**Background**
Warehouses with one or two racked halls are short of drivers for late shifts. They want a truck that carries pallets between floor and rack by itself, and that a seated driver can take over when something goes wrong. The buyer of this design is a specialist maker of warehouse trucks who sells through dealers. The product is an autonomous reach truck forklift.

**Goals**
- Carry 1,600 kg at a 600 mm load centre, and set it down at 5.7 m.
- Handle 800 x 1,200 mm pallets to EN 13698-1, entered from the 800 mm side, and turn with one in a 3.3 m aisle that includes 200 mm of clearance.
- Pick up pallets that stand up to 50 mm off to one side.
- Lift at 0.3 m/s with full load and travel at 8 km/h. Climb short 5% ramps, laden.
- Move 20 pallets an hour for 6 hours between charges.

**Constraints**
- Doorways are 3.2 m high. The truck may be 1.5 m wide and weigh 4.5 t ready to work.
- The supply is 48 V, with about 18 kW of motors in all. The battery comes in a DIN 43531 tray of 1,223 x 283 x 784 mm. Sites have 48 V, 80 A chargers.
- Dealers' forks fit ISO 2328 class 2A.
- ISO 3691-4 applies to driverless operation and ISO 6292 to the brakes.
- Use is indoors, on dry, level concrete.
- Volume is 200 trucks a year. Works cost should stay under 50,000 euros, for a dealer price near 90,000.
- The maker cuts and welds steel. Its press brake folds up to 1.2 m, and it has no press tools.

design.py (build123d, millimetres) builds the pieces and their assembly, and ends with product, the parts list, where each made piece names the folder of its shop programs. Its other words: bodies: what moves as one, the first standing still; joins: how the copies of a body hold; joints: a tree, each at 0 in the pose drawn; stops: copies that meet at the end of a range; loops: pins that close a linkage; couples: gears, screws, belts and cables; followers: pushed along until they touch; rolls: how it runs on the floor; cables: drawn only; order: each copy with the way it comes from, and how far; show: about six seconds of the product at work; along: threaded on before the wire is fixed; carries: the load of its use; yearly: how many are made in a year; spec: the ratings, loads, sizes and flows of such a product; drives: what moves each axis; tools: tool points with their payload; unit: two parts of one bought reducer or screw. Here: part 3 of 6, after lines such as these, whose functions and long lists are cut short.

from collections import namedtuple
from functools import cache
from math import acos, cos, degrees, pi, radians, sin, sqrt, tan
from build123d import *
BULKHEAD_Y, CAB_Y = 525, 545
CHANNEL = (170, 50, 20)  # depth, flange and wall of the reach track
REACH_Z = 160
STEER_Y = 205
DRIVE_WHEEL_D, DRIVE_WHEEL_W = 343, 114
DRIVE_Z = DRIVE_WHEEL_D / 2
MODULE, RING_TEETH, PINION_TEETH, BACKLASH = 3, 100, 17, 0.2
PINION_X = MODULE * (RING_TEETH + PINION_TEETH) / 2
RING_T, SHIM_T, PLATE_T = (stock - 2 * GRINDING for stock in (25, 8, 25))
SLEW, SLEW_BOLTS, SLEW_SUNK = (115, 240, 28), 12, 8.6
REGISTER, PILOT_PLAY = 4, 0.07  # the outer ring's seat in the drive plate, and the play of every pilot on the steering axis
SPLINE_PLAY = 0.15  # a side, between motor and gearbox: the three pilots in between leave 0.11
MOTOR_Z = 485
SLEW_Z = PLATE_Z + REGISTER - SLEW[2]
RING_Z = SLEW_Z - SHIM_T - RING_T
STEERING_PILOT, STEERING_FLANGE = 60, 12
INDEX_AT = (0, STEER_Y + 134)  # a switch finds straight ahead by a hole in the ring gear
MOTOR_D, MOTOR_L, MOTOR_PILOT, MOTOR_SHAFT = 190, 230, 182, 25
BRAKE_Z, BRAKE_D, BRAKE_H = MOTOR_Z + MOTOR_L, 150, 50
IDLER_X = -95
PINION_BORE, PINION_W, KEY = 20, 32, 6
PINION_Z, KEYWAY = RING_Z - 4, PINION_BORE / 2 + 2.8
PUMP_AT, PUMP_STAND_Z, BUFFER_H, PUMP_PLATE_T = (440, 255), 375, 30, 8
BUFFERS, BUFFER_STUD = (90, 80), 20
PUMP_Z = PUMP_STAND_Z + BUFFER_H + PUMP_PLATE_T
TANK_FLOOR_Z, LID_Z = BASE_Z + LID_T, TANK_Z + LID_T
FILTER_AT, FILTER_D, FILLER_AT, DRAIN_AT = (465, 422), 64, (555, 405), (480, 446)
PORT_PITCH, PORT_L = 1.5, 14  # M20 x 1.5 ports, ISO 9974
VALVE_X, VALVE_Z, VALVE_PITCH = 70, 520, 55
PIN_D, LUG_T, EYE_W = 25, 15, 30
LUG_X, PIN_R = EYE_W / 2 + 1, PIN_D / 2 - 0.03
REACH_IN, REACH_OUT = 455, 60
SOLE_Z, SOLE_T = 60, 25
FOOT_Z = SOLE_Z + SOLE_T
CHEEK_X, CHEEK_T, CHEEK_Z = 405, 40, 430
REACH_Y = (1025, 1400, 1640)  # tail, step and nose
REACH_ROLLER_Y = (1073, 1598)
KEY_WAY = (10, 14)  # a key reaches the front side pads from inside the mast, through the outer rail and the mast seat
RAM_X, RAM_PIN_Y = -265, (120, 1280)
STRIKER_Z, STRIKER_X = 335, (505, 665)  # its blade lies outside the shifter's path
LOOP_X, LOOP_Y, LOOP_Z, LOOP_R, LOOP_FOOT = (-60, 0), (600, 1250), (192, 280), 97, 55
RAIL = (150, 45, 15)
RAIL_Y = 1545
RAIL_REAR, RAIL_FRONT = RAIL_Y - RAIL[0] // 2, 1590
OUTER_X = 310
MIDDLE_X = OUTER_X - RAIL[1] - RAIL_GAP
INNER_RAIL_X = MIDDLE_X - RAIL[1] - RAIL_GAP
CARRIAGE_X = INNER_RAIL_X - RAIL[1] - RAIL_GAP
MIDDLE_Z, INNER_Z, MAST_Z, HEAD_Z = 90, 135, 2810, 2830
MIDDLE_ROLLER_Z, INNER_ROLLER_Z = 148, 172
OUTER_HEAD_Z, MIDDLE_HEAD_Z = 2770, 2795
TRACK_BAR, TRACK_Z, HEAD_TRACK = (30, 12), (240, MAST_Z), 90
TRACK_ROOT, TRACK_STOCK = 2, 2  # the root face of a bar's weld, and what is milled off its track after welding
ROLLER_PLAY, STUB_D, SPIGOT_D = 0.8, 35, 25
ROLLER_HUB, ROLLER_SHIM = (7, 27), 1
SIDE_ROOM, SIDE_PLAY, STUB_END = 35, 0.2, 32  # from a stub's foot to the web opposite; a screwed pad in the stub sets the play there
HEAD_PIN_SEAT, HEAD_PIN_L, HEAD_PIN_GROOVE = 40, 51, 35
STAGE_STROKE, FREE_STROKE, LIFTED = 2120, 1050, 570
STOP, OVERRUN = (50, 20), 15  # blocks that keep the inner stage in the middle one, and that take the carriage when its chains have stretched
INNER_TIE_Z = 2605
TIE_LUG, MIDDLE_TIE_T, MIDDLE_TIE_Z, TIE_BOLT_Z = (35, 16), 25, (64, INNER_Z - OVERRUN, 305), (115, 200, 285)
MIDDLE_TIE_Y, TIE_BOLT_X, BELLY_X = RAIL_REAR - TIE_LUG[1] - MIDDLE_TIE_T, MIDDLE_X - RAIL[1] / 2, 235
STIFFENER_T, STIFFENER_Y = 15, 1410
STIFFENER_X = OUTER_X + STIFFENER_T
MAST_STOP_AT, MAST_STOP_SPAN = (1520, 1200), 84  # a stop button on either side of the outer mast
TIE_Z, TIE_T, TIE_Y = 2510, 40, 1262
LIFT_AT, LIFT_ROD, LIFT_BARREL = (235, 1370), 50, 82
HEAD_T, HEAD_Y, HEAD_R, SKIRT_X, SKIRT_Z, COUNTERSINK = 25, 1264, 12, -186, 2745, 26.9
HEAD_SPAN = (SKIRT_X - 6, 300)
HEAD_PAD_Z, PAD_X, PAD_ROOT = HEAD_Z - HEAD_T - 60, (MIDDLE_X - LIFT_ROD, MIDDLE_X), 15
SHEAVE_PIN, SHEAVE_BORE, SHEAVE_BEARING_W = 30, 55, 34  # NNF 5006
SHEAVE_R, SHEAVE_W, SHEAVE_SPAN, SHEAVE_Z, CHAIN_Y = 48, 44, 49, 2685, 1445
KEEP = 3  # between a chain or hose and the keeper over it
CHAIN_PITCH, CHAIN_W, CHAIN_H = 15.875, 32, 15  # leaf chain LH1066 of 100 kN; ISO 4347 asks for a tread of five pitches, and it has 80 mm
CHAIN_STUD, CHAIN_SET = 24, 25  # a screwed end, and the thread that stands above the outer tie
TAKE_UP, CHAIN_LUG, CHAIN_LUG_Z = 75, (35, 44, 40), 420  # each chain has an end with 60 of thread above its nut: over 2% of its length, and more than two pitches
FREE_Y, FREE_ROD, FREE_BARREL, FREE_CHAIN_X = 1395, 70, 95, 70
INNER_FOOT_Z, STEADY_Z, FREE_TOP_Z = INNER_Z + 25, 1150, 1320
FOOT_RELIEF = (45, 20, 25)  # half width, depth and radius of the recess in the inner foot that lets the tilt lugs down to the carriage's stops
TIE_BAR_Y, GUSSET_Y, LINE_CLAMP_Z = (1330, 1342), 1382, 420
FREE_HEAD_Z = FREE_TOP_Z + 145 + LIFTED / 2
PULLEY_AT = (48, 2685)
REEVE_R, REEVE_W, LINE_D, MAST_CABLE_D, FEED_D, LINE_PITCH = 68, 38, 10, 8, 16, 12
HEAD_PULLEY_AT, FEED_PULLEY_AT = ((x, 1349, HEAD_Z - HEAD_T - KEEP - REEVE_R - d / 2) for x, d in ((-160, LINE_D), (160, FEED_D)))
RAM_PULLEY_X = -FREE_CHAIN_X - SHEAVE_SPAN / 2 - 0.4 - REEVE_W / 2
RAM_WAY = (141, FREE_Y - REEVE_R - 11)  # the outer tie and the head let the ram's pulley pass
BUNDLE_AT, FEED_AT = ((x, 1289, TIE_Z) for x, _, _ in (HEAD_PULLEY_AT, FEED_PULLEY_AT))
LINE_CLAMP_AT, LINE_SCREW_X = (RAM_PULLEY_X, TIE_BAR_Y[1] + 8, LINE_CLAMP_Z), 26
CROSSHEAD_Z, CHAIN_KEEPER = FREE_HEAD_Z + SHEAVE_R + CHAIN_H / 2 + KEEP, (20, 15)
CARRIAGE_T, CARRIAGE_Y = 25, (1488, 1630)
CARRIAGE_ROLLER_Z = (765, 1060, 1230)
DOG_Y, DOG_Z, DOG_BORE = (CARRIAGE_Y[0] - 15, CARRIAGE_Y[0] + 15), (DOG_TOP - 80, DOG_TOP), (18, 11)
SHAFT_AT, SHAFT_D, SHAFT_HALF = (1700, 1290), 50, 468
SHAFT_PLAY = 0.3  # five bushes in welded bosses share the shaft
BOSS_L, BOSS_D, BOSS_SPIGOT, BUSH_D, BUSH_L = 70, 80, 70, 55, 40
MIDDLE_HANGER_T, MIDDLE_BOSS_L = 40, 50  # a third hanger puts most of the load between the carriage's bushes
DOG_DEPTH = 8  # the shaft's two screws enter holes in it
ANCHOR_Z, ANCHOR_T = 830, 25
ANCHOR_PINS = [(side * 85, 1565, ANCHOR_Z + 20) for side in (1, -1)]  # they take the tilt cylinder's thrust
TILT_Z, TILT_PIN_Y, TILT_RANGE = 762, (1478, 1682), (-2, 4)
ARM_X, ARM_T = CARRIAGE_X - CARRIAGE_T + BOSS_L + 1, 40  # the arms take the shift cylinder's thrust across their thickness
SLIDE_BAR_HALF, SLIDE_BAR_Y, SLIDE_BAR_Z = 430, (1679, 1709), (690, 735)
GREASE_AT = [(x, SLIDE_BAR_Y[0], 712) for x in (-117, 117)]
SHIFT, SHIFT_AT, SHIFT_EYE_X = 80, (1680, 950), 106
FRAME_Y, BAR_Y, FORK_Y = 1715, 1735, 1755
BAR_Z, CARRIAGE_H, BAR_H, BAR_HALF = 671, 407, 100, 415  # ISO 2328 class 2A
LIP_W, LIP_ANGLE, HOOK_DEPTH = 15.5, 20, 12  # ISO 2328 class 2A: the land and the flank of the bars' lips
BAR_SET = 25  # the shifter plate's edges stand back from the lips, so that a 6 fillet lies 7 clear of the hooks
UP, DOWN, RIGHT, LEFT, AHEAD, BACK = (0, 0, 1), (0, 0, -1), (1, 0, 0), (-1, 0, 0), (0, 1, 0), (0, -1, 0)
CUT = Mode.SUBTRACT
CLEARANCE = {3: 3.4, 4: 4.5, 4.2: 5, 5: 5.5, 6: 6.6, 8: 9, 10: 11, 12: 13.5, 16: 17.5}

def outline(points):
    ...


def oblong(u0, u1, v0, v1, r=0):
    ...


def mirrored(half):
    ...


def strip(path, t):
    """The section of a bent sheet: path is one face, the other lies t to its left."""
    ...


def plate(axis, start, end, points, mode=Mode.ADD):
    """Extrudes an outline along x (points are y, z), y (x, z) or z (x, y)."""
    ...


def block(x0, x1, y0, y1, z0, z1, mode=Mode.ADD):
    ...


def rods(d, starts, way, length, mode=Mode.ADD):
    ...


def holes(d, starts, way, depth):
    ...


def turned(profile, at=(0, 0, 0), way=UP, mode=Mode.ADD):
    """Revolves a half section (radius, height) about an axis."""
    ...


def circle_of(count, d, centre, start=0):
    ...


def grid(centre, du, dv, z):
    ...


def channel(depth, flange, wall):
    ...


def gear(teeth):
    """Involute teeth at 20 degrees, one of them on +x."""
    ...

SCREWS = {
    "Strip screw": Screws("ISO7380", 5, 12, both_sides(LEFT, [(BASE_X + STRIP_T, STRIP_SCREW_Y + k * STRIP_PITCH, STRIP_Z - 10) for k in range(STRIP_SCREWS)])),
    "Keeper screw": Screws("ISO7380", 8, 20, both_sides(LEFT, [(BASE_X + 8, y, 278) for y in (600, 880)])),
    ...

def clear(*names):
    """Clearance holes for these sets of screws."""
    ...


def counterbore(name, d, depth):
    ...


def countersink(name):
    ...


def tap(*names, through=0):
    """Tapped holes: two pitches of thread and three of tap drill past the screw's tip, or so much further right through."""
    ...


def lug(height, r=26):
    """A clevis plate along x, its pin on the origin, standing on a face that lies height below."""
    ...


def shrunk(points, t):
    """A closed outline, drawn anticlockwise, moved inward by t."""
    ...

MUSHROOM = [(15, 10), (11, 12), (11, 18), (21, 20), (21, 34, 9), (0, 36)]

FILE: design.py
def make_slew_inner():
    with BuildPart() as part:
        turned([(SLEW[0] / 2, 0), (88.5, 0), (88.5, 7), (95.5, 14), (88.5, 21), (88.5, SLEW[2]), (SLEW[0] / 2, SLEW[2])], (0, STEER_Y, SLEW_Z))
        clear("Inner ring bolt")
        counterbore("Inner ring bolt", 14, SLEW_SUNK)
    return part.part


def make_ring_shim(stock=0):
    with BuildPart() as part:
        turned(oblong(SLEW[0] / 2 + 0.25, 87, -stock, SHIM_T + stock), (0, STEER_Y, RING_Z + RING_T))
        clear("Inner ring bolt")
    return part.part


def ring_blank(stock=0):
    with BuildPart() as part:
        turned(oblong((SLEW[0] + PILOT_PLAY) / 2 - 2 * stock, MODULE * (RING_TEETH + 2) / 2, -stock, RING_T + stock), (0, STEER_Y, RING_Z))
        holes(12, [(*INDEX_AT, RING_Z - 1)], UP, RING_T + 2)
        clear("Inner ring bolt")
    return part.part


def make_ring_gear():
    with BuildPart() as part:
        add(ring_blank())
        plate("z", RING_Z, RING_Z + RING_T, Pos(0, STEER_Y) * gear(RING_TEETH), Mode.INTERSECT)
    return part.part


def make_steering_pinion():
    with BuildPart() as part:
        plate("z", 0, PINION_W, gear(PINION_TEETH))
        holes(PINION_BORE, [(0, 0, 0)], UP, PINION_W)
        block(0, KEYWAY, -KEY / 2, KEY / 2, 0, PINION_W, CUT)  # DIN 6885 keyway
    return part.part


def make_pinion_key():
    with BuildPart() as part:
        plate("x", PINION_BORE / 2 - 3.5, PINION_BORE / 2 + 2.5, oblong(-KEY / 2, KEY / 2, 4, 29, KEY / 2))
    return part.part


def make_pinion_washer():
    with BuildPart() as part:
        turned(oblong(4.5, 15, 0, 4))
    return part.part


def make_steering_motor():
    at = (PINION_X, STEER_Y, MOTOR_Z)
    with BuildPart() as part:
        turned([(12.53, -8), (STEERING_PILOT / 2 - 1, -8), (STEERING_PILOT / 2, -7), (STEERING_PILOT / 2, 0), (55, 0), (55, 85), (50, 90), (50, 190), (55, 192), (55, 235), (32, 240), (32, 262), (0, 262), (0, 40.05), (20.05, 40.05), (20.05, 19.95), (12.53, 19.95)], at)
        plate("z", MOTOR_Z, MOTOR_Z + STEERING_FLANGE, oblong(PINION_X - 56, PINION_X + 56, STEER_Y - 56, STEER_Y + 56, 10))
        holes(25.06, [at], UP, STEERING_FLANGE)
        clear("Steering motor bolt")
    return part.part


def make_steering_output():
    shoulder, top, r = PINION_W, MOTOR_Z - PINION_Z, PINION_BORE / 2 - 0.01
    with BuildPart() as part:
        turned([(0, 0.5), (r, 0.5), (r, shoulder), (12.5, shoulder), (12.5, top + 20), (20, top + 20), (20, top + 40), (0, top + 40)])
        plate("x", PINION_BORE / 2 - 3.5, PINION_BORE, oblong(-KEY / 2, KEY / 2, 4, 29, KEY / 2), CUT)
        holes(8, [(0, 0, 0)], UP, 20)
    return part.part


def make_gearbox():
    """Its spigot centres the ring gear and goes on into the slewing bearing's bore."""
    axis, idler, axle = (0, STEER_Y, 0), (IDLER_X, STEER_Y, 0), (0, STEER_Y, DRIVE_Z)
    spigot, top = (SLEW[0] - PILOT_PLAY) / 2, SLEW_Z + 15
    with BuildPart() as part:
        turned([(0, 348), (95, 348), (95, RING_Z), (spigot, RING_Z), (spigot, top - 1), (spigot - 1, top), (0, top)], axis)
        turned([(0, 348), (82, 348), (82, 382), (78, 386), (0, 386)], idler)
        plate("x", -148, -64, [(STEER_Y - 96, DRIVE_Z - 96, 90), (STEER_Y + 96, DRIVE_Z - 96, 90), (STEER_Y + 96, 240, 60), (STEER_Y + 55, 350), (STEER_Y - 55, 350), (STEER_Y - 96, 240, 60)])
        turned([(0, 355.9), (22.5, 355.9), (22.5, 378.1), (20.03, 378.1), (20.03, top), (0, top)], axis, mode=CUT)
        turned([(0, 233), (17, 233), (17, 262.05), (13.03, 262.05), (13.03, 355.95), (73.5, 355.95), (73.5, 380), (0, 380)], idler, mode=CUT)
        turned([(0, 60), (30.03, 60), (30.03, 111.95), (87, 111.95), (87, 135.05), (30.03, 135.05), (30.03, 143), (0, 143)], axle, LEFT, CUT)
        tap("Inner ring bolt")
    return part.part


def spline(z0, z1, play=0, mode=Mode.ADD):
    """A straight-sided spline ISO 14, 6 x 21 x 25."""
    rods(21 + 2 * play, [(0, 0, z0)], UP, z1 - z0, mode)
    for turn in (0, 60, 120):
        plate("z", z0, z1, Rot(0, 0, turn) * outline(oblong(-12.2 - play, 12.2 + play, -2.5 - play, 2.5 + play)), mode)


def make_gearbox_input():
    with BuildPart() as part:
        turned([(0, 356), (22, 356), (22, 378), (20, 378), (20, 470), (0, 470)])
        spline(430, 470, SPLINE_PLAY, CUT)
    return part.part


def make_gearbox_idler():
    with BuildPart() as part:
        turned([(0, 235), (12, 235), (16, 262), (13, 262), (13, 356), (72.5, 356), (72.5, 378), (0, 378)])
    return part.part


def make_gearbox_output():
    with BuildPart() as part:
        turned([(0, 8), (30, 8), (30, 20), (65, 20), (65, 48), (30, 56), (30, 112), (85, 112), (85, 135), (30, 135), (30, 142), (0, 142)], (0, STEER_Y, DRIVE_Z), LEFT)
        tap("Wheel bolt")
    return part.part


def make_drive_rim():
    half = DRIVE_WHEEL_W / 2
    with BuildPart() as part:
        turned([(30.1, -20), (115, -20), (122, -half), (135, -half), (135, half), (122, half), (115, -5), (30.1, -5)], (0, STEER_Y, DRIVE_Z), RIGHT)
        clear("Wheel bolt")
    return part.part


def make_drive_tyre():
    half = DRIVE_WHEEL_W / 2
    with BuildPart() as part:
        turned([(135, -half), (DRIVE_Z, 4 - half, 8), (DRIVE_Z, half - 4, 8), (135, half)], (0, STEER_Y, DRIVE_Z), RIGHT)
    return part.part


def cooling_slots(centre, d, z):
    for k in range(0, 360, 20):
        face = Plane(Pos(*centre, z) * Rot(0, 0, k) * Pos(d / 2 - 6) * Rot(0, 90, 0))
        extrude(face * outline(oblong(-16, 16, -7, 7)), 10, dir=face.z_dir, mode=CUT)


def make_traction_motor():
    r, at = MOTOR_D / 2, (0, STEER_Y, MOTOR_Z)
    with BuildPart() as part:
        turned([(0, -6), (MOTOR_PILOT / 2 - 1, -6), (MOTOR_PILOT / 2, -5), (MOTOR_PILOT / 2, 0), (114, 0), (114, 12), (r, 12), (r, MOTOR_L - 6), (r - 6, MOTOR_L), (0, MOTOR_L)], at)
        turned([(0, -6), (12.54, -6), (12.54, 34.95), (55.5, 34.95), (55.5, 195.05), (12.54, 195.05), (12.54, MOTOR_L), (0, MOTOR_L)], at, mode=CUT)
        cooling_slots(at[:2], MOTOR_D, BRAKE_Z - 34)
        block(-45, 45, STEER_Y + r - 15, STEER_Y + r + 25, MOTOR_Z + 110, MOTOR_Z + 165)
        clear("Motor bolt")
        tap("Brake bolt")
    return part.part


def make_traction_rotor():
    """Its shoulder stands 2 clear of the gearbox's shaft, and its spline 2 clear of the socket's floor."""
    r = MOTOR_SHAFT / 2 + 0.01
    with BuildPart() as part:
        turned([(0, -13), (r, -13), (r, 35), (55, 35), (55, 195), (r, 195), (r, MOTOR_L), (0, MOTOR_L)])
        spline(-53, -13)
        spline(MOTOR_L, MOTOR_L + 22)
    return part.part


def make_brake():
    with BuildPart() as part:
        turned([(60, 0), (BRAKE_D / 2, 0), (BRAKE_D / 2, BRAKE_H), (26, BRAKE_H), (26, 12.3), (60, 12.3)], (0, STEER_Y, BRAKE_Z))
        clear("Brake bolt")
    return part.part


def make_brake_disc():
    with BuildPart() as part:
        turned([(0, 0.2), (58, 0.2), (58, 12.1), (22, 12.1), (22, 22), (0, 22)])
        spline(0, 22, 0.03, CUT)
    return part.part


# Hydraulic supply


def make_rubber_buffer():
    with BuildPart() as part:
        rods(30, [(0, 0, 0)], UP, BUFFER_H)
        rods(8, [(0, 0, -BUFFER_STUD)], UP, BUFFER_H + 2 * BUFFER_STUD)
    return part.part


def make_pump_plate():
    x, y = PUMP_AT
    with BuildPart() as part:
        plate("z", PUMP_Z - PUMP_PLATE_T, PUMP_Z, oblong(x - 110, x + 110, y - 100, y + 100, 20))
        holes(126, [(x, y, PUMP_Z)], DOWN, PUMP_PLATE_T)
        holes(CLEARANCE[8], grid(PUMP_AT, *BUFFERS, PUMP_Z), DOWN, PUMP_PLATE_T)
        clear("Pump motor bolt")
    return part.part


def make_pump_motor():
    with BuildPart() as part:
        turned([(0, 0), (100, 0), (100, 35), (94, 38), (94, 240), (100, 243), (100, 300), (92, 308), (0, 308)], (*PUMP_AT, PUMP_Z))
        cooling_slots(PUMP_AT, 200, PUMP_Z + 272)
        block(PUMP_AT[0] - 118, PUMP_AT[0] - 80, PUMP_AT[1] - 45, PUMP_AT[1] + 45, PUMP_Z + 150, PUMP_Z + 205)
        tap("Pump motor bolt", "Pump bolt")
    return part.part


def make_gear_pump():
    x, y = PUMP_AT
    with BuildPart() as part:
        plate("z", PUMP_Z - 18, PUMP_Z, oblong(x - 42, x + 42, y - 60, y + 60, 40))
        plate("z", PUMP_Z - 135, PUMP_Z - 18, oblong(x - 45, x + 45, y - 37, y + 37, 14))
        clear("Pump bolt")
    return part.part


def make_valve_block():
    y0 = BULKHEAD_Y - 65
    with BuildPart() as part:
        block(VALVE_X - 135, VALVE_X + 135, y0, BULKHEAD_Y, VALVE_Z, VALVE_Z + 90)
        rods(40, [(VALVE_X + (k - 1.5) * VALVE_PITCH, y0 + 26, VALVE_Z + 90) for k in range(4)], UP, 70)
        clear("Valve bolt")
    return part.part


def make_oil_filter():
    """Its bowl hangs in the tank, and its drop tube ends 110 below the lowest oil level."""
    r, end = FILTER_D / 2, TANK_FLOOR_Z + 100 - LID_Z
    with BuildPart() as part:
        turned([(12, end), (14, end), (14, -170), (r, -160), (r, 0), (36, 0), (36, 45, 6), (0, 45), (0, -160), (12, -160)], (*FILTER_AT, LID_Z))
        plate("z", LID_Z, LID_Z + 8, oblong(FILTER_AT[0] - 53, FILTER_AT[0] + 53, FILTER_AT[1] - 40, FILTER_AT[1] + 40, 30))
        clear("Filter screw")
    return part.part


def make_drain_plug():
    with BuildPart() as part:
        turned([(0, -PORT_L), (10, -PORT_L), (10, 0), (13, 0), (13, 5), (0, 5)])
        plate("z", -3, 5, [p[:2] for p in circle_of(6, 11.5, (0, 0, 0))], CUT)
    return part.part


def make_filler_cap():
    with BuildPart() as part:
        turned([(0, -130), (2.5, -130), (2.5, -PORT_L), (10, -PORT_L), (10, 0), (16, 0), (16, 25), (26, 27), (26, 52, 5), (0, 54)])
    return part.part


# Cylinders: the barrel's closed end is on the origin and the rod runs up z

Ram = namedtuple("Ram", "outside bore rod bottom top")  # the piston's room lies between bottom and top
PISTON = 30
REACH_CLOSED = RAM_PIN_Y[1] - RAM_PIN_Y[0] - REACH_IN
REACH_RAM = Ram(60, 50, 30, 45, 45 + PISTON + REACH_IN + REACH_OUT)
TILT_RAM = Ram(72, 60, 30, 40, 136)
SHIFT_RAM = Ram(50, 40, 22, 15, 15 + PISTON + 2 * SHIFT)
LIFT_RAM = Ram(68, 58, LIFT_ROD, 2605 - FOOT_Z - PISTON - STAGE_STROKE, 2605 - FOOT_Z)
FREE_RAM = Ram(FREE_BARREL, 80, FREE_ROD, 35, 35 + PISTON + FREE_STROKE)


def bore_out(ram, end):
    turned([(0, ram.bottom), (ram.bore / 2, ram.bottom), (ram.bore / 2, ram.top), (ram.rod / 2 + 0.03, ram.top), (ram.rod / 2 + 0.03, end), (0, end)], mode=CUT)


def piston_rod(ram, out, end):
    z = ram.bottom + out
    turned([(0, z), (ram.bore / 2 - 0.03, z), (ram.bore / 2 - 0.03, z + PISTON), (ram.rod / 2, z + PISTON), (ram.rod / 2, end), (0, end)])


def eye(z, neck):
    plate("x", -EYE_W / 2, EYE_W / 2, [(-24, z + neck), (-24, z - 24 * neck / abs(neck), 23.5), (24, z - 24 * neck / abs(neck), 23.5), (24, z + neck)])
    holes(PIN_D, [(-EYE_W, 0, z)], RIGHT, 2 * EYE_W)


def make_reach_barrel():
    with BuildPart() as part:
        rods(REACH_RAM.outside, [(0, 0, 30)], UP, REACH_RAM.top + 10)
        bore_out(REACH_RAM, REACH_CLOSED)
        eye(0, 32)
    return part.part


def make_reach_rod():
    end = REACH_CLOSED + REACH_IN
    with BuildPart() as part:
        piston_rod(REACH_RAM, REACH_IN, end - 28)
        eye(end, -30)
    return part.part


def make_tilt_barrel():
    with BuildPart() as part:
        rods(TILT_RAM.outside, [(0, 0, 30)], UP, TILT_RAM.top - 12)
        bore_out(TILT_RAM, 160)
        eye(0, 32)
    return part.part


def make_tilt_rod():
    end = TILT_PIN_Y[1] - TILT_PIN_Y[0]
    with BuildPart() as part:
        piston_rod(TILT_RAM, 23, end - 24)
        eye(end, -25)
    return part.part


def make_shift_barrel():
    with BuildPart() as part:
        rods(SHIFT_RAM.outside, [(0, 0, 0)], UP, SHIFT_RAM.top + 7)
        bore_out(SHIFT_RAM, 230)
        holes(8, [(u, 0, 0) for u in (-14, 14)], UP, 12)
    return part.part


def make_shift_rod():
    end = ARM_X + SHIFT_EYE_X
    with BuildPart() as part:
        piston_rod(SHIFT_RAM, SHIFT, end)
        rods(38, [(0, -14, end)], AHEAD, 14 + FRAME_Y - SHIFT_AT[0])
        holes(16, [(0, FRAME_Y - SHIFT_AT[0], end)], BACK, 30)
    return part.part


def make_lift_barrel():
    big, small, tie = LIFT_BARREL / 2, LIFT_RAM.outside / 2, TIE_Z - FOOT_Z
    with BuildPart() as part:
        turned([(0, 0), (big, 0), (big, 1700), (small, 1702), (small, tie - 6), (big, tie - 2), (big, LIFT_RAM.top + 40), (0, LIFT_RAM.top + 40)])
        bore_out(LIFT_RAM, LIFT_RAM.top + 40)
        holes(12, [(0, 0, 0)], UP, 20)
        turned(oblong(0, LIFT_RAM.bore / 2, 40, LIFT_RAM.bottom - 10), mode=CUT)
    return part.part


def make_lift_rod():
    end = HEAD_PAD_Z - FOOT_Z
    with BuildPart() as part:
        piston_rod(LIFT_RAM, 0, end)
        holes(12, [(0, 0, end)], DOWN, 28)
    return part.part


def make_free_barrel():
    with BuildPart() as part:
        rods(FREE_BARREL, [(0, 0, 0)], UP, FREE_TOP_Z - INNER_FOOT_Z)
        bore_out(FREE_RAM, FREE_TOP_Z)
        holes(12, [(0, 0, 0)], UP, 20)
    return part.part


KEEPER_HOLES = [(x, 0, CROSSHEAD_Z - INNER_FOOT_Z) for (x, _, _), _ in SCREWS["Chain keeper screw"].places]


def make_free_rod():
    end, top, half = FREE_HEAD_Z - INNER_FOOT_Z, CROSSHEAD_Z - INNER_FOOT_Z, FREE_CHAIN_X - SHEAVE_SPAN / 2 - 0.1
    with BuildPart() as part:
        piston_rod(FREE_RAM, LIFTED / 2, end - 50)
        plate("x", -half, half, [(-35, end - 55), (35, end - 55), (35, top, 20), (-35, top, 20)])
        holes(SHEAVE_PIN, [(-half, 0, end)], RIGHT, 2 * half)
        holes(8, KEEPER_HOLES, DOWN, 14)
    return part.part


def make_cylinder_pin():
    r, grip = PIN_R, 2 * (LUG_X + LUG_T) + 0.4
    with BuildPart() as part:
        turned([(0, -5), (15, -5), (16, -4), (16, 0), (r, 0), (r, grip), (11.95, grip), (11.95, grip + 1.3), (r, grip + 1.3), (r, grip + 4), (r - 1, grip + 5), (0, grip + 5)])
    return part.part


def circlip(groove, width, t):
    """DIN 471."""
    with BuildPart() as part:
        turned(oblong(groove / 2, groove / 2 + width, 0, t))
        plate("z", 0, t, oblong(-6, 6, -groove / 2 - 1.3 * width, -groove / 2, 1))
        block(-2, 2, -groove, 0, 0, t, CUT)
        holes(2, [(u, -groove / 2 - 0.6 * width, 0) for u in (-4, 4)], UP, t)
    return part.part


# Reach carriage and outer stage


def make_reach_sole():
    with BuildPart() as part:
        plate("z", SOLE_Z, FOOT_Z, oblong(-CHEEK_X, CHEEK_X, REACH_Y[0], REACH_Y[2]))
        plate("z", SOLE_Z, FOOT_Z, oblong(-BELLY_X - 6, BELLY_X + 6, MIDDLE_TIE_Y - 4, MIDDLE_TIE_Y + MIDDLE_TIE_T + 4, 8), CUT)  # for the middle tie
        clear("Lift foot bolt")
    return part.part


def make_reach_cheek():
    tail, step, nose = REACH_Y
    with BuildPart() as part:
        plate("x", CHEEK_X, CHEEK_X + CHEEK_T, [(tail, SOLE_Z), (nose, SOLE_Z), (nose, CHEEK_Z, 15), (step, CHEEK_Z, 10), (step, 238, 70), (tail, 238, 20)])
        holes(SPIGOT_D, [(CHEEK_X, y, REACH_Z) for y in REACH_ROLLER_Y], RIGHT, CHEEK_T)
    return part.part


def make_mast_seat():
    with BuildPart() as part:
        plate("x", STIFFENER_X, CHEEK_X, oblong(REACH_Y[1] + 10, REACH_Y[2], FOOT_Z, CHEEK_Z))
        holes(KEY_WAY[1], [(STIFFENER_X, REACH_ROLLER_Y[1], REACH_Z)], RIGHT, CHEEK_X - STIFFENER_X)
    return part.part


BRACE = [(1492, CHEEK_Z), (1638, CHEEK_Z), (1636, 478, 30), (1570, 640, 200), (1528, 800, 40), (1436, 780, 40), (1440, 600, 120), (1490, 478, 30)]
BRACE_T = 76


def make_right_brace():
    x = STIFFENER_X
    with BuildPart() as part:
        loft([Plane.YZ.offset(x) * outline(BRACE), Plane.YZ.offset(x + BRACE_T) * outline(shrunk(BRACE, 2))], ruled=True)
        plate("y", 1400, 1700, [(x + BRACE_T + 1, 470), (x + 14, 800), (x + 100, 800)], CUT)
        oval = Plane.YZ.offset(x + 9) * Pos(1523, 632) * Rot(0, 0, 16) * Face(Wire.make_ellipse(36, 128))
        mouth = Plane.YZ.offset(x + 90) * Pos(1523, 632) * Rot(0, 0, 16) * Face(Wire.make_ellipse(44, 142))
        loft([oval, mouth], mode=CUT)
        fillet(part.faces().filter_by(Plane.YZ).sort_by(Axis.X)[1].edges(), 4)
    return part.part


def make_left_brace():
    with BuildPart() as part:
        add(make_right_brace().mirror(Plane.YZ))
    return part.part

def make_striker():
    x, (near, far) = CHEEK_X + CHEEK_T, STRIKER_X
    with BuildPart() as part:
        plate("z", STRIKER_Z - 8, STRIKER_Z, [(x, 1570), (530, 1585, 20), (565, 1660, 20), (far, 1660, 15), (far, 1790, 15), (near, 1790, 15), (near, 1665, 20), (x, 1640)])
    return part.part


def make_loop_end():
    """The energy chain's end link, on a foot that is screwed to the bulkhead or the post."""
    half, high = (LOOP_X[1] - LOOP_X[0]) / 2, (LOOP_Z[1] - LOOP_Z[0]) / 2
    with BuildPart() as part:
        block(-half, half, -LOOP_FOOT, 17, -high, high)
        plate("y", -LOOP_FOOT, 6 - LOOP_FOOT, oblong(-50, 50, -15, 15, 5))
        block(-half, half, -13, 13, 10 - high, high - 10, CUT)
        holes(CLEARANCE[6], [(u, -LOOP_FOOT, 0) for u in (-40, 40)], AHEAD, 6)
    return part.part


def make_loop_post():
    x, y = sum(LOOP_X) / 2, LOOP_Y[1] + LOOP_FOOT
    with BuildPart() as part:
        plate("y", y, y + 10, [(x - 55, FOOT_Z), (x + 55, FOOT_Z), (x + 55, LOOP_Z[1], 10), (x - 55, LOOP_Z[1], 10)])
        tap("Loop screw", through=5)
    return part.part


def make_mast_stop():
    """For people at the fork end, who can't reach the stop buttons at the cab."""
    half = MAST_STOP_SPAN / 2
    with BuildPart() as part:
        plate("z", 0, 4, oblong(-half - 8, half + 8, -34, 34, 8))
        plate("z", 4, 50, oblong(-34, 34, -34, 34, 6))
        turned([(0, 0), (15, 0), *MUSHROOM], (0, 0, 50))
        holes(CLEARANCE[5], [(u, 0, 0) for u in (-half, half)], UP, 4)
    return part.part


def make_stop_block():
    with BuildPart() as part:
        block(-STOP[0] / 2, STOP[0] / 2, -STOP[0] / 2, STOP[0] / 2, 0, STOP[1])
    return part.part


def rail(length, stubs=()):
    """A mast channel along z, the back of its web on x = 0, open toward -x."""
    with BuildPart() as part:
        plate("z", 0, length, [(-v, u) for u, v in channel(*RAIL)])
        if stubs:
            holes(SPIGOT_D, [(0, 0, z) for z in stubs], LEFT, RAIL[2])
    return part.part


def make_outer_rail():
    with BuildPart() as part:
        add(rail(MAST_Z - FOOT_Z))
        holes(HEAD_PIN_SEAT, [(0, 0, OUTER_HEAD_Z - FOOT_Z)], LEFT, RAIL[2])
        holes(KEY_WAY[0], [(0, side * (REACH_ROLLER_Y[1] - RAIL_Y), REACH_Z - FOOT_Z) for side in (1, -1)], LEFT, RAIL[2])  # one for either hand
    return part.part


def make_track_bar():
    """Bevelled on both sides and welded right through. Its track is then milled, weld and all, to 90 +0.1 from its twin's."""
    (high, t), bevel = TRACK_BAR, (TRACK_BAR[1] - TRACK_ROOT) / 2
    with BuildPart() as part:
        plate("z", *TRACK_Z, [(0, bevel), (bevel, 0), (high, 0), (high, t), (bevel, t), (0, t - bevel)])
    return part.part


def make_right_middle_rail():
    with BuildPart() as part:
        add(rail(HEAD_Z - MIDDLE_Z, [z - MIDDLE_Z for z in (MIDDLE_ROLLER_Z, MIDDLE_HEAD_Z)]))
        holes(20, [(LIFT_AT[0] - MIDDLE_X, -RAIL[0] / 2, SHEAVE_Z - MIDDLE_Z)], AHEAD, RAIL[2])  # seat of the sheave pin, above the foot roller's travel
    return part.part


def make_left_middle_rail():
    with BuildPart() as part:
        add(make_right_middle_rail().mirror(Plane.XZ))
    return part.part


def make_inner_rail():
    return rail(MAST_Z - INNER_Z, [INNER_ROLLER_Z - INNER_Z])


def make_stiffener():
    with BuildPart() as part:
        plate("x", OUTER_X, STIFFENER_X, [(STIFFENER_Y, FOOT_Z), (RAIL_FRONT, FOOT_Z), (RAIL_FRONT, MAST_Z), (RAIL_REAR, MAST_Z), (RAIL_REAR, TIE_Z), (STIFFENER_Y, TIE_Z)])
        holes(HEAD_PIN_SEAT, [(OUTER_X, RAIL_Y, OUTER_HEAD_Z)], RIGHT, STIFFENER_T)
        tap("Mast stop screw", through=8)
    return part.part


def make_mast_doubler():
    rear, front = STIFFENER_Y + 15, RAIL_FRONT
    with BuildPart() as part:
        plate("x", STIFFENER_X, STIFFENER_X + 25, [(rear, 2305), (front, 2305), (front, 2350), (front - 20, 2350), (front - 20, 2400), (front, 2400), (front, MAST_Z), (RAIL_REAR, MAST_Z),
                                                   (RAIL_REAR, TIE_Z), (rear, TIE_Z), (rear, 2400), (rear + 30, 2400), (rear + 30, 2350), (rear, 2350)])
        holes(HEAD_PIN_SEAT, [(STIFFENER_X, RAIL_Y, OUTER_HEAD_Z)], RIGHT, 25)
        holes(8, [(STIFFENER_X + 12.5, RAIL_Y, MAST_Z)], DOWN, MAST_Z - OUTER_HEAD_Z)  # set screw for the pin
    return part.part


def make_outer_tie():
    with BuildPart() as part:
        plate("z", TIE_Z, TIE_Z + TIE_T, mirrored([(303, TIE_Y, 20), (303, 1380), (385, 1440, 20), (385, 1570, 5), (STIFFENER_X + 25, 1570), (STIFFENER_X + 25, RAIL_REAR), (MIDDLE_X + 3, RAIL_REAR),
                                                   (MIDDLE_X + 3, MIDDLE_TIE_Y - 4), (209, MIDDLE_TIE_Y - 4), (209, 1419), (180, 1419), (180, 1325), (RAM_WAY[0], 1325), RAM_WAY]))
        holes(LIFT_BARREL + 1, [(side * LIFT_AT[0], LIFT_AT[1], TIE_Z) for side in (1, -1)], UP, TIE_T)
        holes(17, [(side * (LIFT_AT[0] + SHEAVE_R), CHAIN_Y, TIE_Z) for side in (1, -1)], UP, TIE_T)
        holes(8, [(245, 1306, TIE_Z)], UP, TIE_T)  # encoder wire
        holes(25, [BUNDLE_AT, FEED_AT], UP, TIE_T)  # hoses
        clear("Stage encoder screw")
        tap("Bundle clamp screw")
    return part.part


def hose_clamp(centre, d):
    x, y, z = centre
    with BuildPart() as part:  # two halves and their lining are drawn as one block
        plate("z", z - 20, z, oblong(x - 30, x + 30, y - 17, y + 17, 4))
        holes(d, [centre], DOWN, 20)
        clear("Bundle clamp screw")
    return part.part


def make_encoder_guard():
    with BuildPart() as part:
        plate("z", TIE_Z - 105, TIE_Z, strip([(200, TIE_Y + 1), (301, TIE_Y + 1, 14), (301, 1400)], 3))
    return part.part


def bore_for_pad(foot):
    """The thread of a side pad, with room for its head and a way for the key from behind."""
    holes(12, [(0, 0, foot)], UP, STUB_END - foot)
    holes(23, [(0, 0, STUB_END)], DOWN, 3)
    holes(13, [(0, 0, foot)], UP, 6 - foot)


def make_roller_stub():
    """Its collar is welded all round, and its spigot from behind."""
    r, collar = STUB_D / 2 - 0.01, ROLLER_HUB[0] - ROLLER_SHIM
    with BuildPart() as part:
        turned([(0, -14), (11.4, -14), (12.4, -13), (12.4, 0), (26, 0), (26, collar), (r, collar), (r, 28.1), (16.5, 28.1), (16.5, 29.7), (r, 29.7), (r, STUB_END - 0.5), (r - 0.5, STUB_END), (0, STUB_END)])
        bore_for_pad(-14)
    return part.part


def make_head_pin():
    shank, seat, floor, groove = HEAD_PIN_SEAT / 2 - 0.05, STUB_D / 2 + 0.01, HEAD_PIN_GROOVE / 2, OUTER_X - RAIL[2] - STIFFENER_X - 12.5
    with BuildPart() as part:
        turned([(0, -HEAD_PIN_L), (shank - 0.5, -HEAD_PIN_L), (shank, 0.5 - HEAD_PIN_L), (shank, groove - 4.2), (floor, groove - 4.2), (floor, groove + 4.2), (shank, groove + 4.2),
                (shank, ROLLER_HUB[0]), (seat, ROLLER_HUB[0]), (seat, STUB_END - 1), (seat - 1, STUB_END), (0, STUB_END)])
        bore_for_pad(-HEAD_PIN_L)
    return part.part


def make_side_pad():
    """Takes the side thrust; it is set from behind, by 1.5 either way, with the stage in place."""
    face = SIDE_ROOM - SIDE_PLAY
    with BuildPart() as part:
        turned([(0, 6), (6, 6), (6, face - 4), (11, face - 4), (11, face - 1), (10, face), (0, face)])
        plate("z", 6, 12, [p[:2] for p in circle_of(6, 6.9, (0, 0, 0))], CUT)
    return part.part


def make_roller_shim():
    with BuildPart() as part:
        turned(oblong(STUB_D / 2 + 0.05, 22.5, 0, ROLLER_SHIM))
    return part.part


def roller(track):
    """A sealed mast roller with a full complement of cylindrical rollers."""
    r, (near, far) = track / 2 - ROLLER_PLAY / 2, ROLLER_HUB
    with BuildPart() as part:  # its tread turns round a hardened inner ring; the two are drawn as one piece that stands still
        turned([(STUB_D / 2, near), (r, near, 1), (r, SIDE_ROOM - 1.7, 1), (26, SIDE_ROOM - 1.7), (26, far), (STUB_D / 2, far)])
    return part.part


def make_mast_roller():
    return roller(RAIL[0] - 2 * RAIL[2])


def make_head_roller():
    return roller(HEAD_TRACK)


def make_reach_roller():
    return roller(CHANNEL[0] - 2 * CHANNEL[2])


# Middle and inner stages


def make_middle_tie():
    """Bolted on once the inner stage has been slid in from below."""
    (belly, back, top), inner = MIDDLE_TIE_Z, MIDDLE_X - RAIL[1]
    with BuildPart() as part:
        plate("y", MIDDLE_TIE_Y, MIDDLE_TIE_Y + MIDDLE_TIE_T, mirrored([(BELLY_X, belly, 10), (BELLY_X, MIDDLE_Z, 10), (MIDDLE_X, MIDDLE_Z, 10), (MIDDLE_X, top, 10), (inner, top, 10), (inner, back, 15)]))
        countersink("Middle tie bolt")
    return part.part


def make_tie_lug():
    """Holds the tie's threads, so that none breaks into the foot roller's track."""
    wide, t = TIE_LUG
    with BuildPart() as part:
        block(TIE_BOLT_X - wide / 2, TIE_BOLT_X + wide / 2, RAIL_REAR - t, RAIL_REAR, MIDDLE_Z + 5, MIDDLE_TIE_Z[2])
        tap("Middle tie bolt", through=3)
    return part.part


def tongue(side=1):
    """The end of the head or a pad on a middle rail's flange, from its outer edge inward. Both bevels are welded full and dressed flush."""
    inner, outer = PAD_X
    bevel = (outer - inner - PAD_ROOT) / 2
    return [(side * x, y) for x, y in ((outer, RAIL_REAR - bevel), (outer - bevel, RAIL_REAR), (inner + bevel, RAIL_REAR), (inner, RAIL_REAR - bevel))]


def head_blank():
    y, (left, right) = HEAD_Y, HEAD_SPAN
    opening = mirrored([(PAD_X[0], 1419), (180, 1419), (180, 1370, 8), (RAM_WAY[0], 1370, 8), (*RAM_WAY, 8)])  # it covers the pulleys, and keeps their lines on them
    with BuildPart() as part:
        plate("z", HEAD_Z - HEAD_T, HEAD_Z, [(left, y, 22), (right, y, 30), (right, tongue()[0][1]), *tongue(), *opening, *reversed(tongue(-1)), (-MIDDLE_X - 6, 1338, 25), (left, 1338, 5)])
        countersink("Lift head bolt")
    return part.part


def make_mast_head():
    """Its rear edge is rounded over."""
    with BuildPart() as part:
        add(head_blank())
        plate("x", -OUTER_X, OUTER_X, oblong(HEAD_Y, RAIL_Y, HEAD_Z - 2 * HEAD_T, HEAD_Z, HEAD_R), Mode.INTERSECT)
    return part.part


def make_head_pad():
    """With the head, a beam 85 deep from the ram to the rail; it is also the keeper of the stage chain."""
    with BuildPart() as part:
        plate("z", HEAD_PAD_Z, HEAD_Z - HEAD_T, [*[(x, 1340, 22) for x in PAD_X], *tongue()])
        clear("Lift head bolt")
    return part.part


def pulley_ear(centre, top):
    _, y, z = centre
    return [(y - 40, top), (y - 22, z - 22, 15), (y + 22, z - 22, 15), (y + 40, top)]


def make_head_skirt():
    left, right = HEAD_SPAN
    with BuildPart() as part:
        plate("z", SKIRT_Z, HEAD_Z - HEAD_T, strip([(left, 1395), (left, HEAD_Y, 22), (right, HEAD_Y, 30), (right, tongue()[0][1])], 6))
        plate("x", left, SKIRT_X, pulley_ear(HEAD_PULLEY_AT, SKIRT_Z))
        holes(8, [(x, HEAD_Y, 2778) for x in (10, 42)], AHEAD, 6)
        holes(CLEARANCE[8], [(SKIRT_X, *HEAD_PULLEY_AT[1:])], LEFT, 6)
    return part.part


def make_feed_hanger():
    with BuildPart() as part:
        plate("x", -SKIRT_X, 6 - SKIRT_X, pulley_ear(FEED_PULLEY_AT, HEAD_Z - HEAD_T))
        clear("Stub screw")
    return part.part


HANGER_Y = (1400, 1420)


def make_sheave_hanger():
    x = LIFT_AT[0]
    with BuildPart() as part:
        plate("y", *HANGER_Y, [(x - 24, HEAD_PAD_Z), (x - 24, SHEAVE_Z - 30, 15), (x + 24, SHEAVE_Z - 30, 15), (x + 24, HEAD_PAD_Z)])
        holes(SHEAVE_PIN + 0.2, [(x, HANGER_Y[0], SHEAVE_Z)], AHEAD, 20)
        tap("Sheave pin screw", through=3)
    return part.part


def make_sheave_pin():
    r, long = SHEAVE_PIN / 2 - 0.02, RAIL_REAR - HANGER_Y[0]
    with BuildPart() as part:
        turned([(0, 0), (r - 1, 0), (r, 1), (r, long), (9.9, long), (9.9, long + 13), (8.9, long + 14), (0, long + 14)])
    return part.part


SHEAVE_SHOULDER = -(SHEAVE_BEARING_W - 1) / 2


def make_sheave(stock=0):
    """Its bearing's outer ring is pressed into an N7 seat, up to the shoulder."""
    bore, tread, half, groove, rim = SHEAVE_BORE / 2 - 0.01 - stock, SHEAVE_R - CHAIN_H / 2 - 0.5, SHEAVE_W / 2, CHAIN_W / 2 + 1, SHEAVE_R + 4
    with BuildPart() as part:
        turned([(25, -half), (rim, -half), (rim, -groove), (tread, -groove), (tread, groove), (rim, groove), (rim, half), (bore, half), (bore, SHEAVE_SHOULDER), (25, SHEAVE_SHOULDER)])
    return part.part


def make_sheave_inner():
    half = SHEAVE_BEARING_W / 2
    with BuildPart() as part:  # its rollers are drawn as part of it
        turned([(SHEAVE_PIN / 2, -half), (20, -half), (20, -12), (24, -12), (24, 12), (20, 12), (20, half), (SHEAVE_PIN / 2, half)])
    return part.part


def make_sheave_outer():
    with BuildPart() as part:
        turned(oblong(20.5, SHEAVE_BORE / 2, SHEAVE_SHOULDER, -SHEAVE_SHOULDER))
        turned(oblong(20, 24.03, -12.03, 12.03), mode=CUT)
    return part.part


def make_sheave_spacer():
    with BuildPart() as part:
        turned(oblong(SHEAVE_PIN / 2 + 0.1, 19.5, SHEAVE_BEARING_W / 2, SHEAVE_SPAN / 2))
    return part.part


def make_chain_keeper():
    """Keeps slack chains on the free lift's sheaves, and the lines on their pulley."""
    (t, high), z, end = CHAIN_KEEPER, CROSSHEAD_Z, FREE_CHAIN_X + SHEAVE_W / 2
    step, far = FREE_HEAD_Z + REEVE_R + LINE_D / 2 + KEEP, RAM_PULLEY_X - REEVE_W / 2
    with BuildPart() as part:
        plate("y", FREE_Y - t / 2, FREE_Y + t / 2, [(end, z), (end, z + high, 5), (-60, z + high, 10), (-80, step + 12, 10), (far, step + 12, 5), (far, step), (-end, step), (-end, z)])
        clear("Chain keeper screw")
    return part.part


def bush(bore, outside, length):
    with BuildPart() as part:
        turned(oblong(bore / 2 + 0.02, outside / 2 + 0.045, -length / 2, length / 2))
    return part.part


def chain_end(length, stud=CHAIN_STUD):
    """The anchored end of a leaf chain, which never runs over its sheave: stud, clevis and links, pins along y."""
    links = int((length - 24) / CHAIN_PITCH)
    first, leaf = length - links * CHAIN_PITCH, CHAIN_W / 8
    with BuildPart() as part:
        rods(16, [(0, 0, 0)], DOWN, stud)
        block(-CHAIN_H / 2, CHAIN_H / 2, -CHAIN_W / 2, CHAIN_W / 2, 0, first + 4)
        rods(6, [(0, -CHAIN_W / 2, first + k * CHAIN_PITCH) for k in range(links)], AHEAD, CHAIN_W)
        for k in range(links):
            z = first + k * CHAIN_PITCH
            for y in (-2 * leaf,) if k % 2 else (-3.8 * leaf, 2 * leaf):
                plate("y", y, y + (4 if k % 2 else 1.8) * leaf, oblong(-CHAIN_H / 2, CHAIN_H / 2, z - 6.5, min(z + CHAIN_PITCH + 6.5, length), 6))
    return part.part


LONG_END, SHORT_END = SHEAVE_Z - TIE_Z - TIE_T - CHAIN_SET, 60
STAGE_STUD, FOOT_STUD, LIFT_STUD = (above + t + CHAIN_STUD for above, t in ((CHAIN_SET, TIE_T), (TAKE_UP, CHAIN_LUG[2]), (TAKE_UP, 25)))


def make_inner_foot():
    half, deep, r = FOOT_RELIEF
    with BuildPart() as part:
        plate("z", INNER_Z, INNER_FOOT_Z, mirrored([(175, TIE_BAR_Y[0], 10), (175, 1424), (205, 1424), (205, RAIL_REAR), (half + deep, RAIL_REAR), (half, RAIL_REAR - deep, r)]))
        clear("Free lift bolt", "Lift encoder screw")
    return part.part


def make_inner_gusset():
    z = INNER_FOOT_Z
    with BuildPart() as part:
        plate("x", 165, 175, [(GUSSET_Y, z), (RAIL_REAR, z), (RAIL_REAR, z + 170), (RAIL_REAR - 20, z + 170), (GUSSET_Y, z + 20)])
    return part.part


def make_chain_lug():
    """Stands high enough on the inner rail for the stage chain's stud to be drawn right down."""
    x, (wide, long, high) = LIFT_AT[0] - SHEAVE_R, CHAIN_LUG
    with BuildPart() as part:
        block(x - wide / 2, x + wide / 2, RAIL_REAR - long, RAIL_REAR, CHAIN_LUG_Z - high, CHAIN_LUG_Z)
        holes(17, [(x, CHAIN_Y, CHAIN_LUG_Z)], DOWN, high)
    return part.part


def make_steady_plate():
    with BuildPart() as part:
        plate("z", STEADY_Z - 25, STEADY_Z, mirrored([(90, TIE_BAR_Y[0], 10), (90, 1362, 5), (135, 1362, 8), (135, 1429, 5), (175, 1429, 5), (175, RAIL_REAR), (135, RAIL_REAR), (135, 1454, 5), (112, 1448, 5), (112, 1420)]))
        holes(FREE_BARREL + 0.6, [(0, FREE_Y, STEADY_Z)], DOWN, 25)
        holes(17, [(side * FREE_CHAIN_X, FREE_Y - SHEAVE_R, STEADY_Z) for side in (1, -1)], DOWN, 25)
    return part.part


def make_tie_bar():
    """Takes the free-lift chains' pull from the steady plate down to the cylinder's foot; its arm holds the reeved lines."""
    x, z = LINE_CLAMP_AT[0] - LINE_SCREW_X - 8, LINE_CLAMP_Z
    with BuildPart() as part:
        plate("y", *TIE_BAR_Y, [(-50, INNER_FOOT_Z), (50, INNER_FOOT_Z), (50, STEADY_Z - 25), (-50, STEADY_Z - 25), (-50, z + 20, 15), (x, z + 20, 5), (x, z - 20, 5), (-50, z - 20, 15)])
        tap("Line clamp screw", through=5)
    return part.part


def make_line_clamp():
    x, y, z = LINE_CLAMP_AT
    with BuildPart() as part:  # two halves and their lining are drawn as one block
        plate("z", z - 15, z + 15, oblong(x - LINE_SCREW_X - 7, x + LINE_SCREW_X + 7, y - 8, y + 8, 2))
        for k, d in ((-1, LINE_D), (0, LINE_D), (1, MAST_CABLE_D)):
            holes(d, [(x + k * LINE_PITCH, y, z - 15)], UP, 30)
        clear("Line clamp screw")
    return part.part


def make_inner_tie():
    half = INNER_RAIL_X - RAIL[1]
    with BuildPart() as part:
        plate("y", RAIL_REAR, RAIL_REAR + RAIL[2], oblong(-half, half, INNER_TIE_Z, MAST_Z))
        tap("Pulley bracket screw", "Pulley bolt", through=8)
    return part.part


def make_pulley_bracket():
    x, z = PULLEY_AT
    with BuildPart() as part:
        plate("x", x - 40, x + 40, strip([(1425, z - 40), (1425, 2755, 10), (RAIL_REAR - 5, 2755, 5), (RAIL_REAR - 5, 2802)], -5))
        for side in (1, -1):
            plate("y", 1420, 1435, [(x + side * 40, z + 1), (x + side * 40, z - 40, 38), (x + side, z - 40), (x + side, z - 42), (x + side * 42, z - 42), (x + side * 42, z + 1)], CUT)
        clear("Pulley bracket screw", "Pulley bolt")
    return part.part


def make_hose_pulley():
    """Spare, for the hoses of a further attachment."""
    with BuildPart() as part:
        turned([(9, 0.5), (48, 0.5), (48, 4.5), (38, 4.5), (38, 35.5), (48, 35.5), (48, 39.5), (9, 39.5)])
    return part.part


def make_pulley_sleeve():
    with BuildPart() as part:
        turned(oblong(5.25, 8.9, 0, 40))
    return part.part


def grooved_end(z):
    """The end of a sheave pin, with the groove of its retaining ring from z on."""
    r = SHEAVE_PIN / 2 - 0.02
    return [(r, z), (14.3, z), (14.3, z + 1.6), (r, z + 1.6), (r, z + 3.5), (r - 0.5, z + 4), (0, z + 4)]


AXLE_ENDS = (FREE_CHAIN_X + SHEAVE_SPAN / 2 + 0.4, REEVE_W / 2 + 0.4 - RAM_PULLEY_X)


def make_sheave_axle():
    with BuildPart() as part:
        turned([(u, -v) for u, v in reversed(grooved_end(AXLE_ENDS[1]))] + grooved_end(AXLE_ENDS[0]))
    return part.part


def make_pulley_stub():
    half = REEVE_W / 2 + 0.4
    with BuildPart() as part:
        turned([(0, SKIRT_X - HEAD_PULLEY_AT[0]), (20, SKIRT_X - HEAD_PULLEY_AT[0]), (20, -half), (SHEAVE_PIN / 2 - 0.02, -half), *grooved_end(half)])
        holes(8, [(0, 0, SKIRT_X - HEAD_PULLEY_AT[0])], UP, 17)
        holes(6.8, [(0, 0, SKIRT_X - HEAD_PULLEY_AT[0])], UP, 21)
    return part.part


def line_pulley(d, lines, lip):
    """A pulley with a groove for each line of diameter d; its flanges and ribs stand lip above the lines' middles."""
    half, tread, rim, groove = REEVE_W / 2, REEVE_R - d / 2 - 0.2, REEVE_R + lip, d / 2 + 0.1
    grooves = [(r, (k - (lines - 1) / 2) * LINE_PITCH + v) for k in range(lines) for r, v in ((rim, -groove), (tread, -groove), (tread, groove), (rim, groove))]
    with BuildPart() as part:
        turned([(15.1, -half), (rim, -half), *grooves, (rim, half), (15.1, half)])
    return part.part


def make_reeving_pulley():
    return line_pulley(LINE_D, 3, 4)


def make_feed_pulley():
    return line_pulley(FEED_D, 1, 7)


# Fork carriage, tilt frame and shifter


def make_carriage_side():
    (rear, front), (y, z) = CARRIAGE_Y, SHAFT_AT
    with BuildPart() as part:
        plate("x", CARRIAGE_X - CARRIAGE_T, CARRIAGE_X, [(rear, 690, 10), (front, 690, 20), (front, 1170, 40), (y + 46, z - 40, 40), (y + 46, z + 46, 45), (rear, z + 46, 10)])
        holes(BOSS_SPIGOT + 0.4, [(CARRIAGE_X, y, z)], LEFT, CARRIAGE_T)
        holes(SPIGOT_D, [(CARRIAGE_X, RAIL_Y, z) for z in CARRIAGE_ROLLER_Z], LEFT, CARRIAGE_T)
        block(CARRIAGE_X - CARRIAGE_T, CARRIAGE_X, *DOG_Y, DOG_Z[0], DOG_Z[1] + 1, CUT)  # the dog's seat
        tap("Dog screw")
    return part.part


def make_stop_dog():
    """Bolted on once the carriage is in the rails; it bears on the floor of its seat."""
    with BuildPart() as part:
        block(CARRIAGE_X - CARRIAGE_T, CARRIAGE_X, *DOG_Y, *DOG_Z)
        clear("Dog screw")
        counterbore("Dog screw", *DOG_BORE)
    return part.part


def make_carriage_shelf():
    half = CARRIAGE_X - CARRIAGE_T
    with BuildPart() as part:
        block(-half, half, CARRIAGE_Y[0] + 7, CARRIAGE_Y[1] - 3, ANCHOR_Z, ANCHOR_Z + 20)
        clear("Anchor plate bolt")
        holes(12, ANCHOR_PINS, DOWN, 20)
        tap("Diverter valve screw", through=12)
    return part.part


def make_carriage_tie():
    half = CARRIAGE_X - CARRIAGE_T
    with BuildPart() as part:
        block(-half, half, 1595, 1615, 1090, 1240)
        tap("Carriage node screw", through=12)
    return part.part


def make_anchor_plate():
    z0 = ANCHOR_Z - ANCHOR_T
    with BuildPart() as part:
        plate("z", z0, ANCHOR_Z, mirrored([(35, 1450, 8), (50, 1424, 5), (108, 1424, 10), (108, CARRIAGE_Y[1] - 3, 10)]))
        holes(16, [(side * FREE_CHAIN_X, FREE_Y + SHEAVE_R, z0) for side in (1, -1)], UP, ANCHOR_T)
        tap("Anchor plate bolt", through=10)
        holes(12, ANCHOR_PINS, DOWN, 20 + ANCHOR_T)
    return part.part


def make_spring_pin():
    with BuildPart() as part:
        turned([(3.5, 0), (6.03, 0), (6.03, 38), (5.4, 40), (3.5, 40)])
        block(0, 7, -0.75, 0.75, 0, 40, CUT)
    return part.part


def make_tilt_lug():
    return lug(ANCHOR_Z - ANCHOR_T - TILT_Z)


def make_rod_lug():
    return lug(TILT_Z - SLIDE_BAR_Z[1])


def make_shaft_boss():
    r, spigot = BUSH_D / 2, BOSS_SPIGOT / 2
    with BuildPart() as part:
        turned([(r + 1, 0), (spigot - 1, 0), (spigot, 1), (spigot, CARRIAGE_T), (BOSS_D / 2, CARRIAGE_T), (BOSS_D / 2, BOSS_L - 3), (BOSS_D / 2 - 3, BOSS_L), (r + 1, BOSS_L), (r, BOSS_L - 1), (r, 1)])
    return part.part


def make_middle_boss():
    r, outside, half = BUSH_D / 2, BOSS_SPIGOT / 2, MIDDLE_BOSS_L / 2
    with BuildPart() as part:
        turned([(r + 1, -half), (outside - 1, -half), (outside, 1 - half), (outside, half - 1), (outside - 1, half), (r + 1, half), (r, half - 1), (r, 1 - half)])
    return part.part


def make_tilt_shaft():
    with BuildPart() as part:
        rods(SHAFT_D - SHAFT_PLAY, [(-SHAFT_HALF, 0, 0)], RIGHT, 2 * SHAFT_HALF)
        holes(10.2, [(x, 0, SHAFT_D / 2) for (x, _, _), _ in SCREWS["Shaft screw"].places], DOWN, DOG_DEPTH + 1)
    return part.part


def make_tilt_arm():
    """Its foot sits on the slide bar and reaches down behind it; it is welded to both faces."""
    (y, z), (rear, front), (bottom, top) = SHAFT_AT, SLIDE_BAR_Y, SLIDE_BAR_Z
    with BuildPart() as part:
        plate("x", ARM_X, ARM_X + ARM_T, [(1662, bottom), (rear, bottom), (rear, top), (front, top), (front, 1190, 60), (y + 42, z - 30, 40), (y + 42, z + 41, 34), (y - 48, z + 41, 38), (y - 48, 800)])
        holes(6, [(ARM_X, rear, top)], RIGHT, ARM_T)  # a relief for the slide bar's edge
        holes(SHAFT_D, [(ARM_X, y, z)], RIGHT, ARM_T)
        holes(CLEARANCE[8], [(ARM_X, y, z) for (_, y, z), _ in SCREWS["Shift foot bolt"].places], RIGHT, ARM_T)
        holes(10, [(ARM_X + ARM_T / 2, y, z)], UP, 50)  # for the shaft's screw
    return part.part


def make_slide_bar():
    with BuildPart() as part:
        block(-SLIDE_BAR_HALF, SLIDE_BAR_HALF, *SLIDE_BAR_Y, *SLIDE_BAR_Z)
        clear("Wear strip screw")
        holes(6, GREASE_AT, AHEAD, 10)
        holes(5, GREASE_AT, AHEAD, SLIDE_BAR_Y[1] - SLIDE_BAR_Y[0])
    return part.part


def make_grease_nipple():
    with BuildPart() as part:
        turned([(0, -5.5), (3, -5.5), (3, 0), (2, 3), (2, 6), (3.25, 8), (2, 10.5), (0, 10.5)])
        plate("z", 0, 3, [p[:2] for p in circle_of(6, 8.1, (0, 0, 0))])
    return part.part


def make_wear_strip():
    with BuildPart() as part:
        plate("y", SLIDE_BAR_Y[1], FRAME_Y, oblong(-320, 320, BAR_Z + BAR_SET, SLIDE_BAR_Z[1] - 3, 3))
        for x, _, z in GREASE_AT:  # the shifter draws grease from these slots along the strip
            plate("y", SLIDE_BAR_Y[1], FRAME_Y, oblong(x - 35, x + 35, z - 4, z + 4, 4), CUT)
        tap("Wear strip screw", through=3)
    return part.part


def make_shifter_plate():
    z0, z1 = BAR_Z + BAR_SET, BAR_Z + CARRIAGE_H - BAR_SET
    with BuildPart() as part:
        plate("y", FRAME_Y, BAR_Y, oblong(12 - BAR_HALF, BAR_HALF - 12, z0, z1))
        plate("y", FRAME_Y, BAR_Y, oblong(-200, 200, 790, 915, 25), CUT)
        clear("Shift eye bolt")
    return part.part


def make_shifter_wing():
    with BuildPart() as part:
        plate("y", FRAME_Y - 20, FRAME_Y, [(BAR_HALF, 935), (474, 935, 10), (474, 1240, 10), (BAR_HALF, 1240)])
    return part.part


def flank(z, way, depth, play=0):
    """A lip's flank from the bar's edge at z, down (-1) or up (1) to this depth."""
    y = FORK_Y - LIP_W - play
    return [(y, z), (y - depth * tan(radians(LIP_ANGLE)), z + way * depth)]
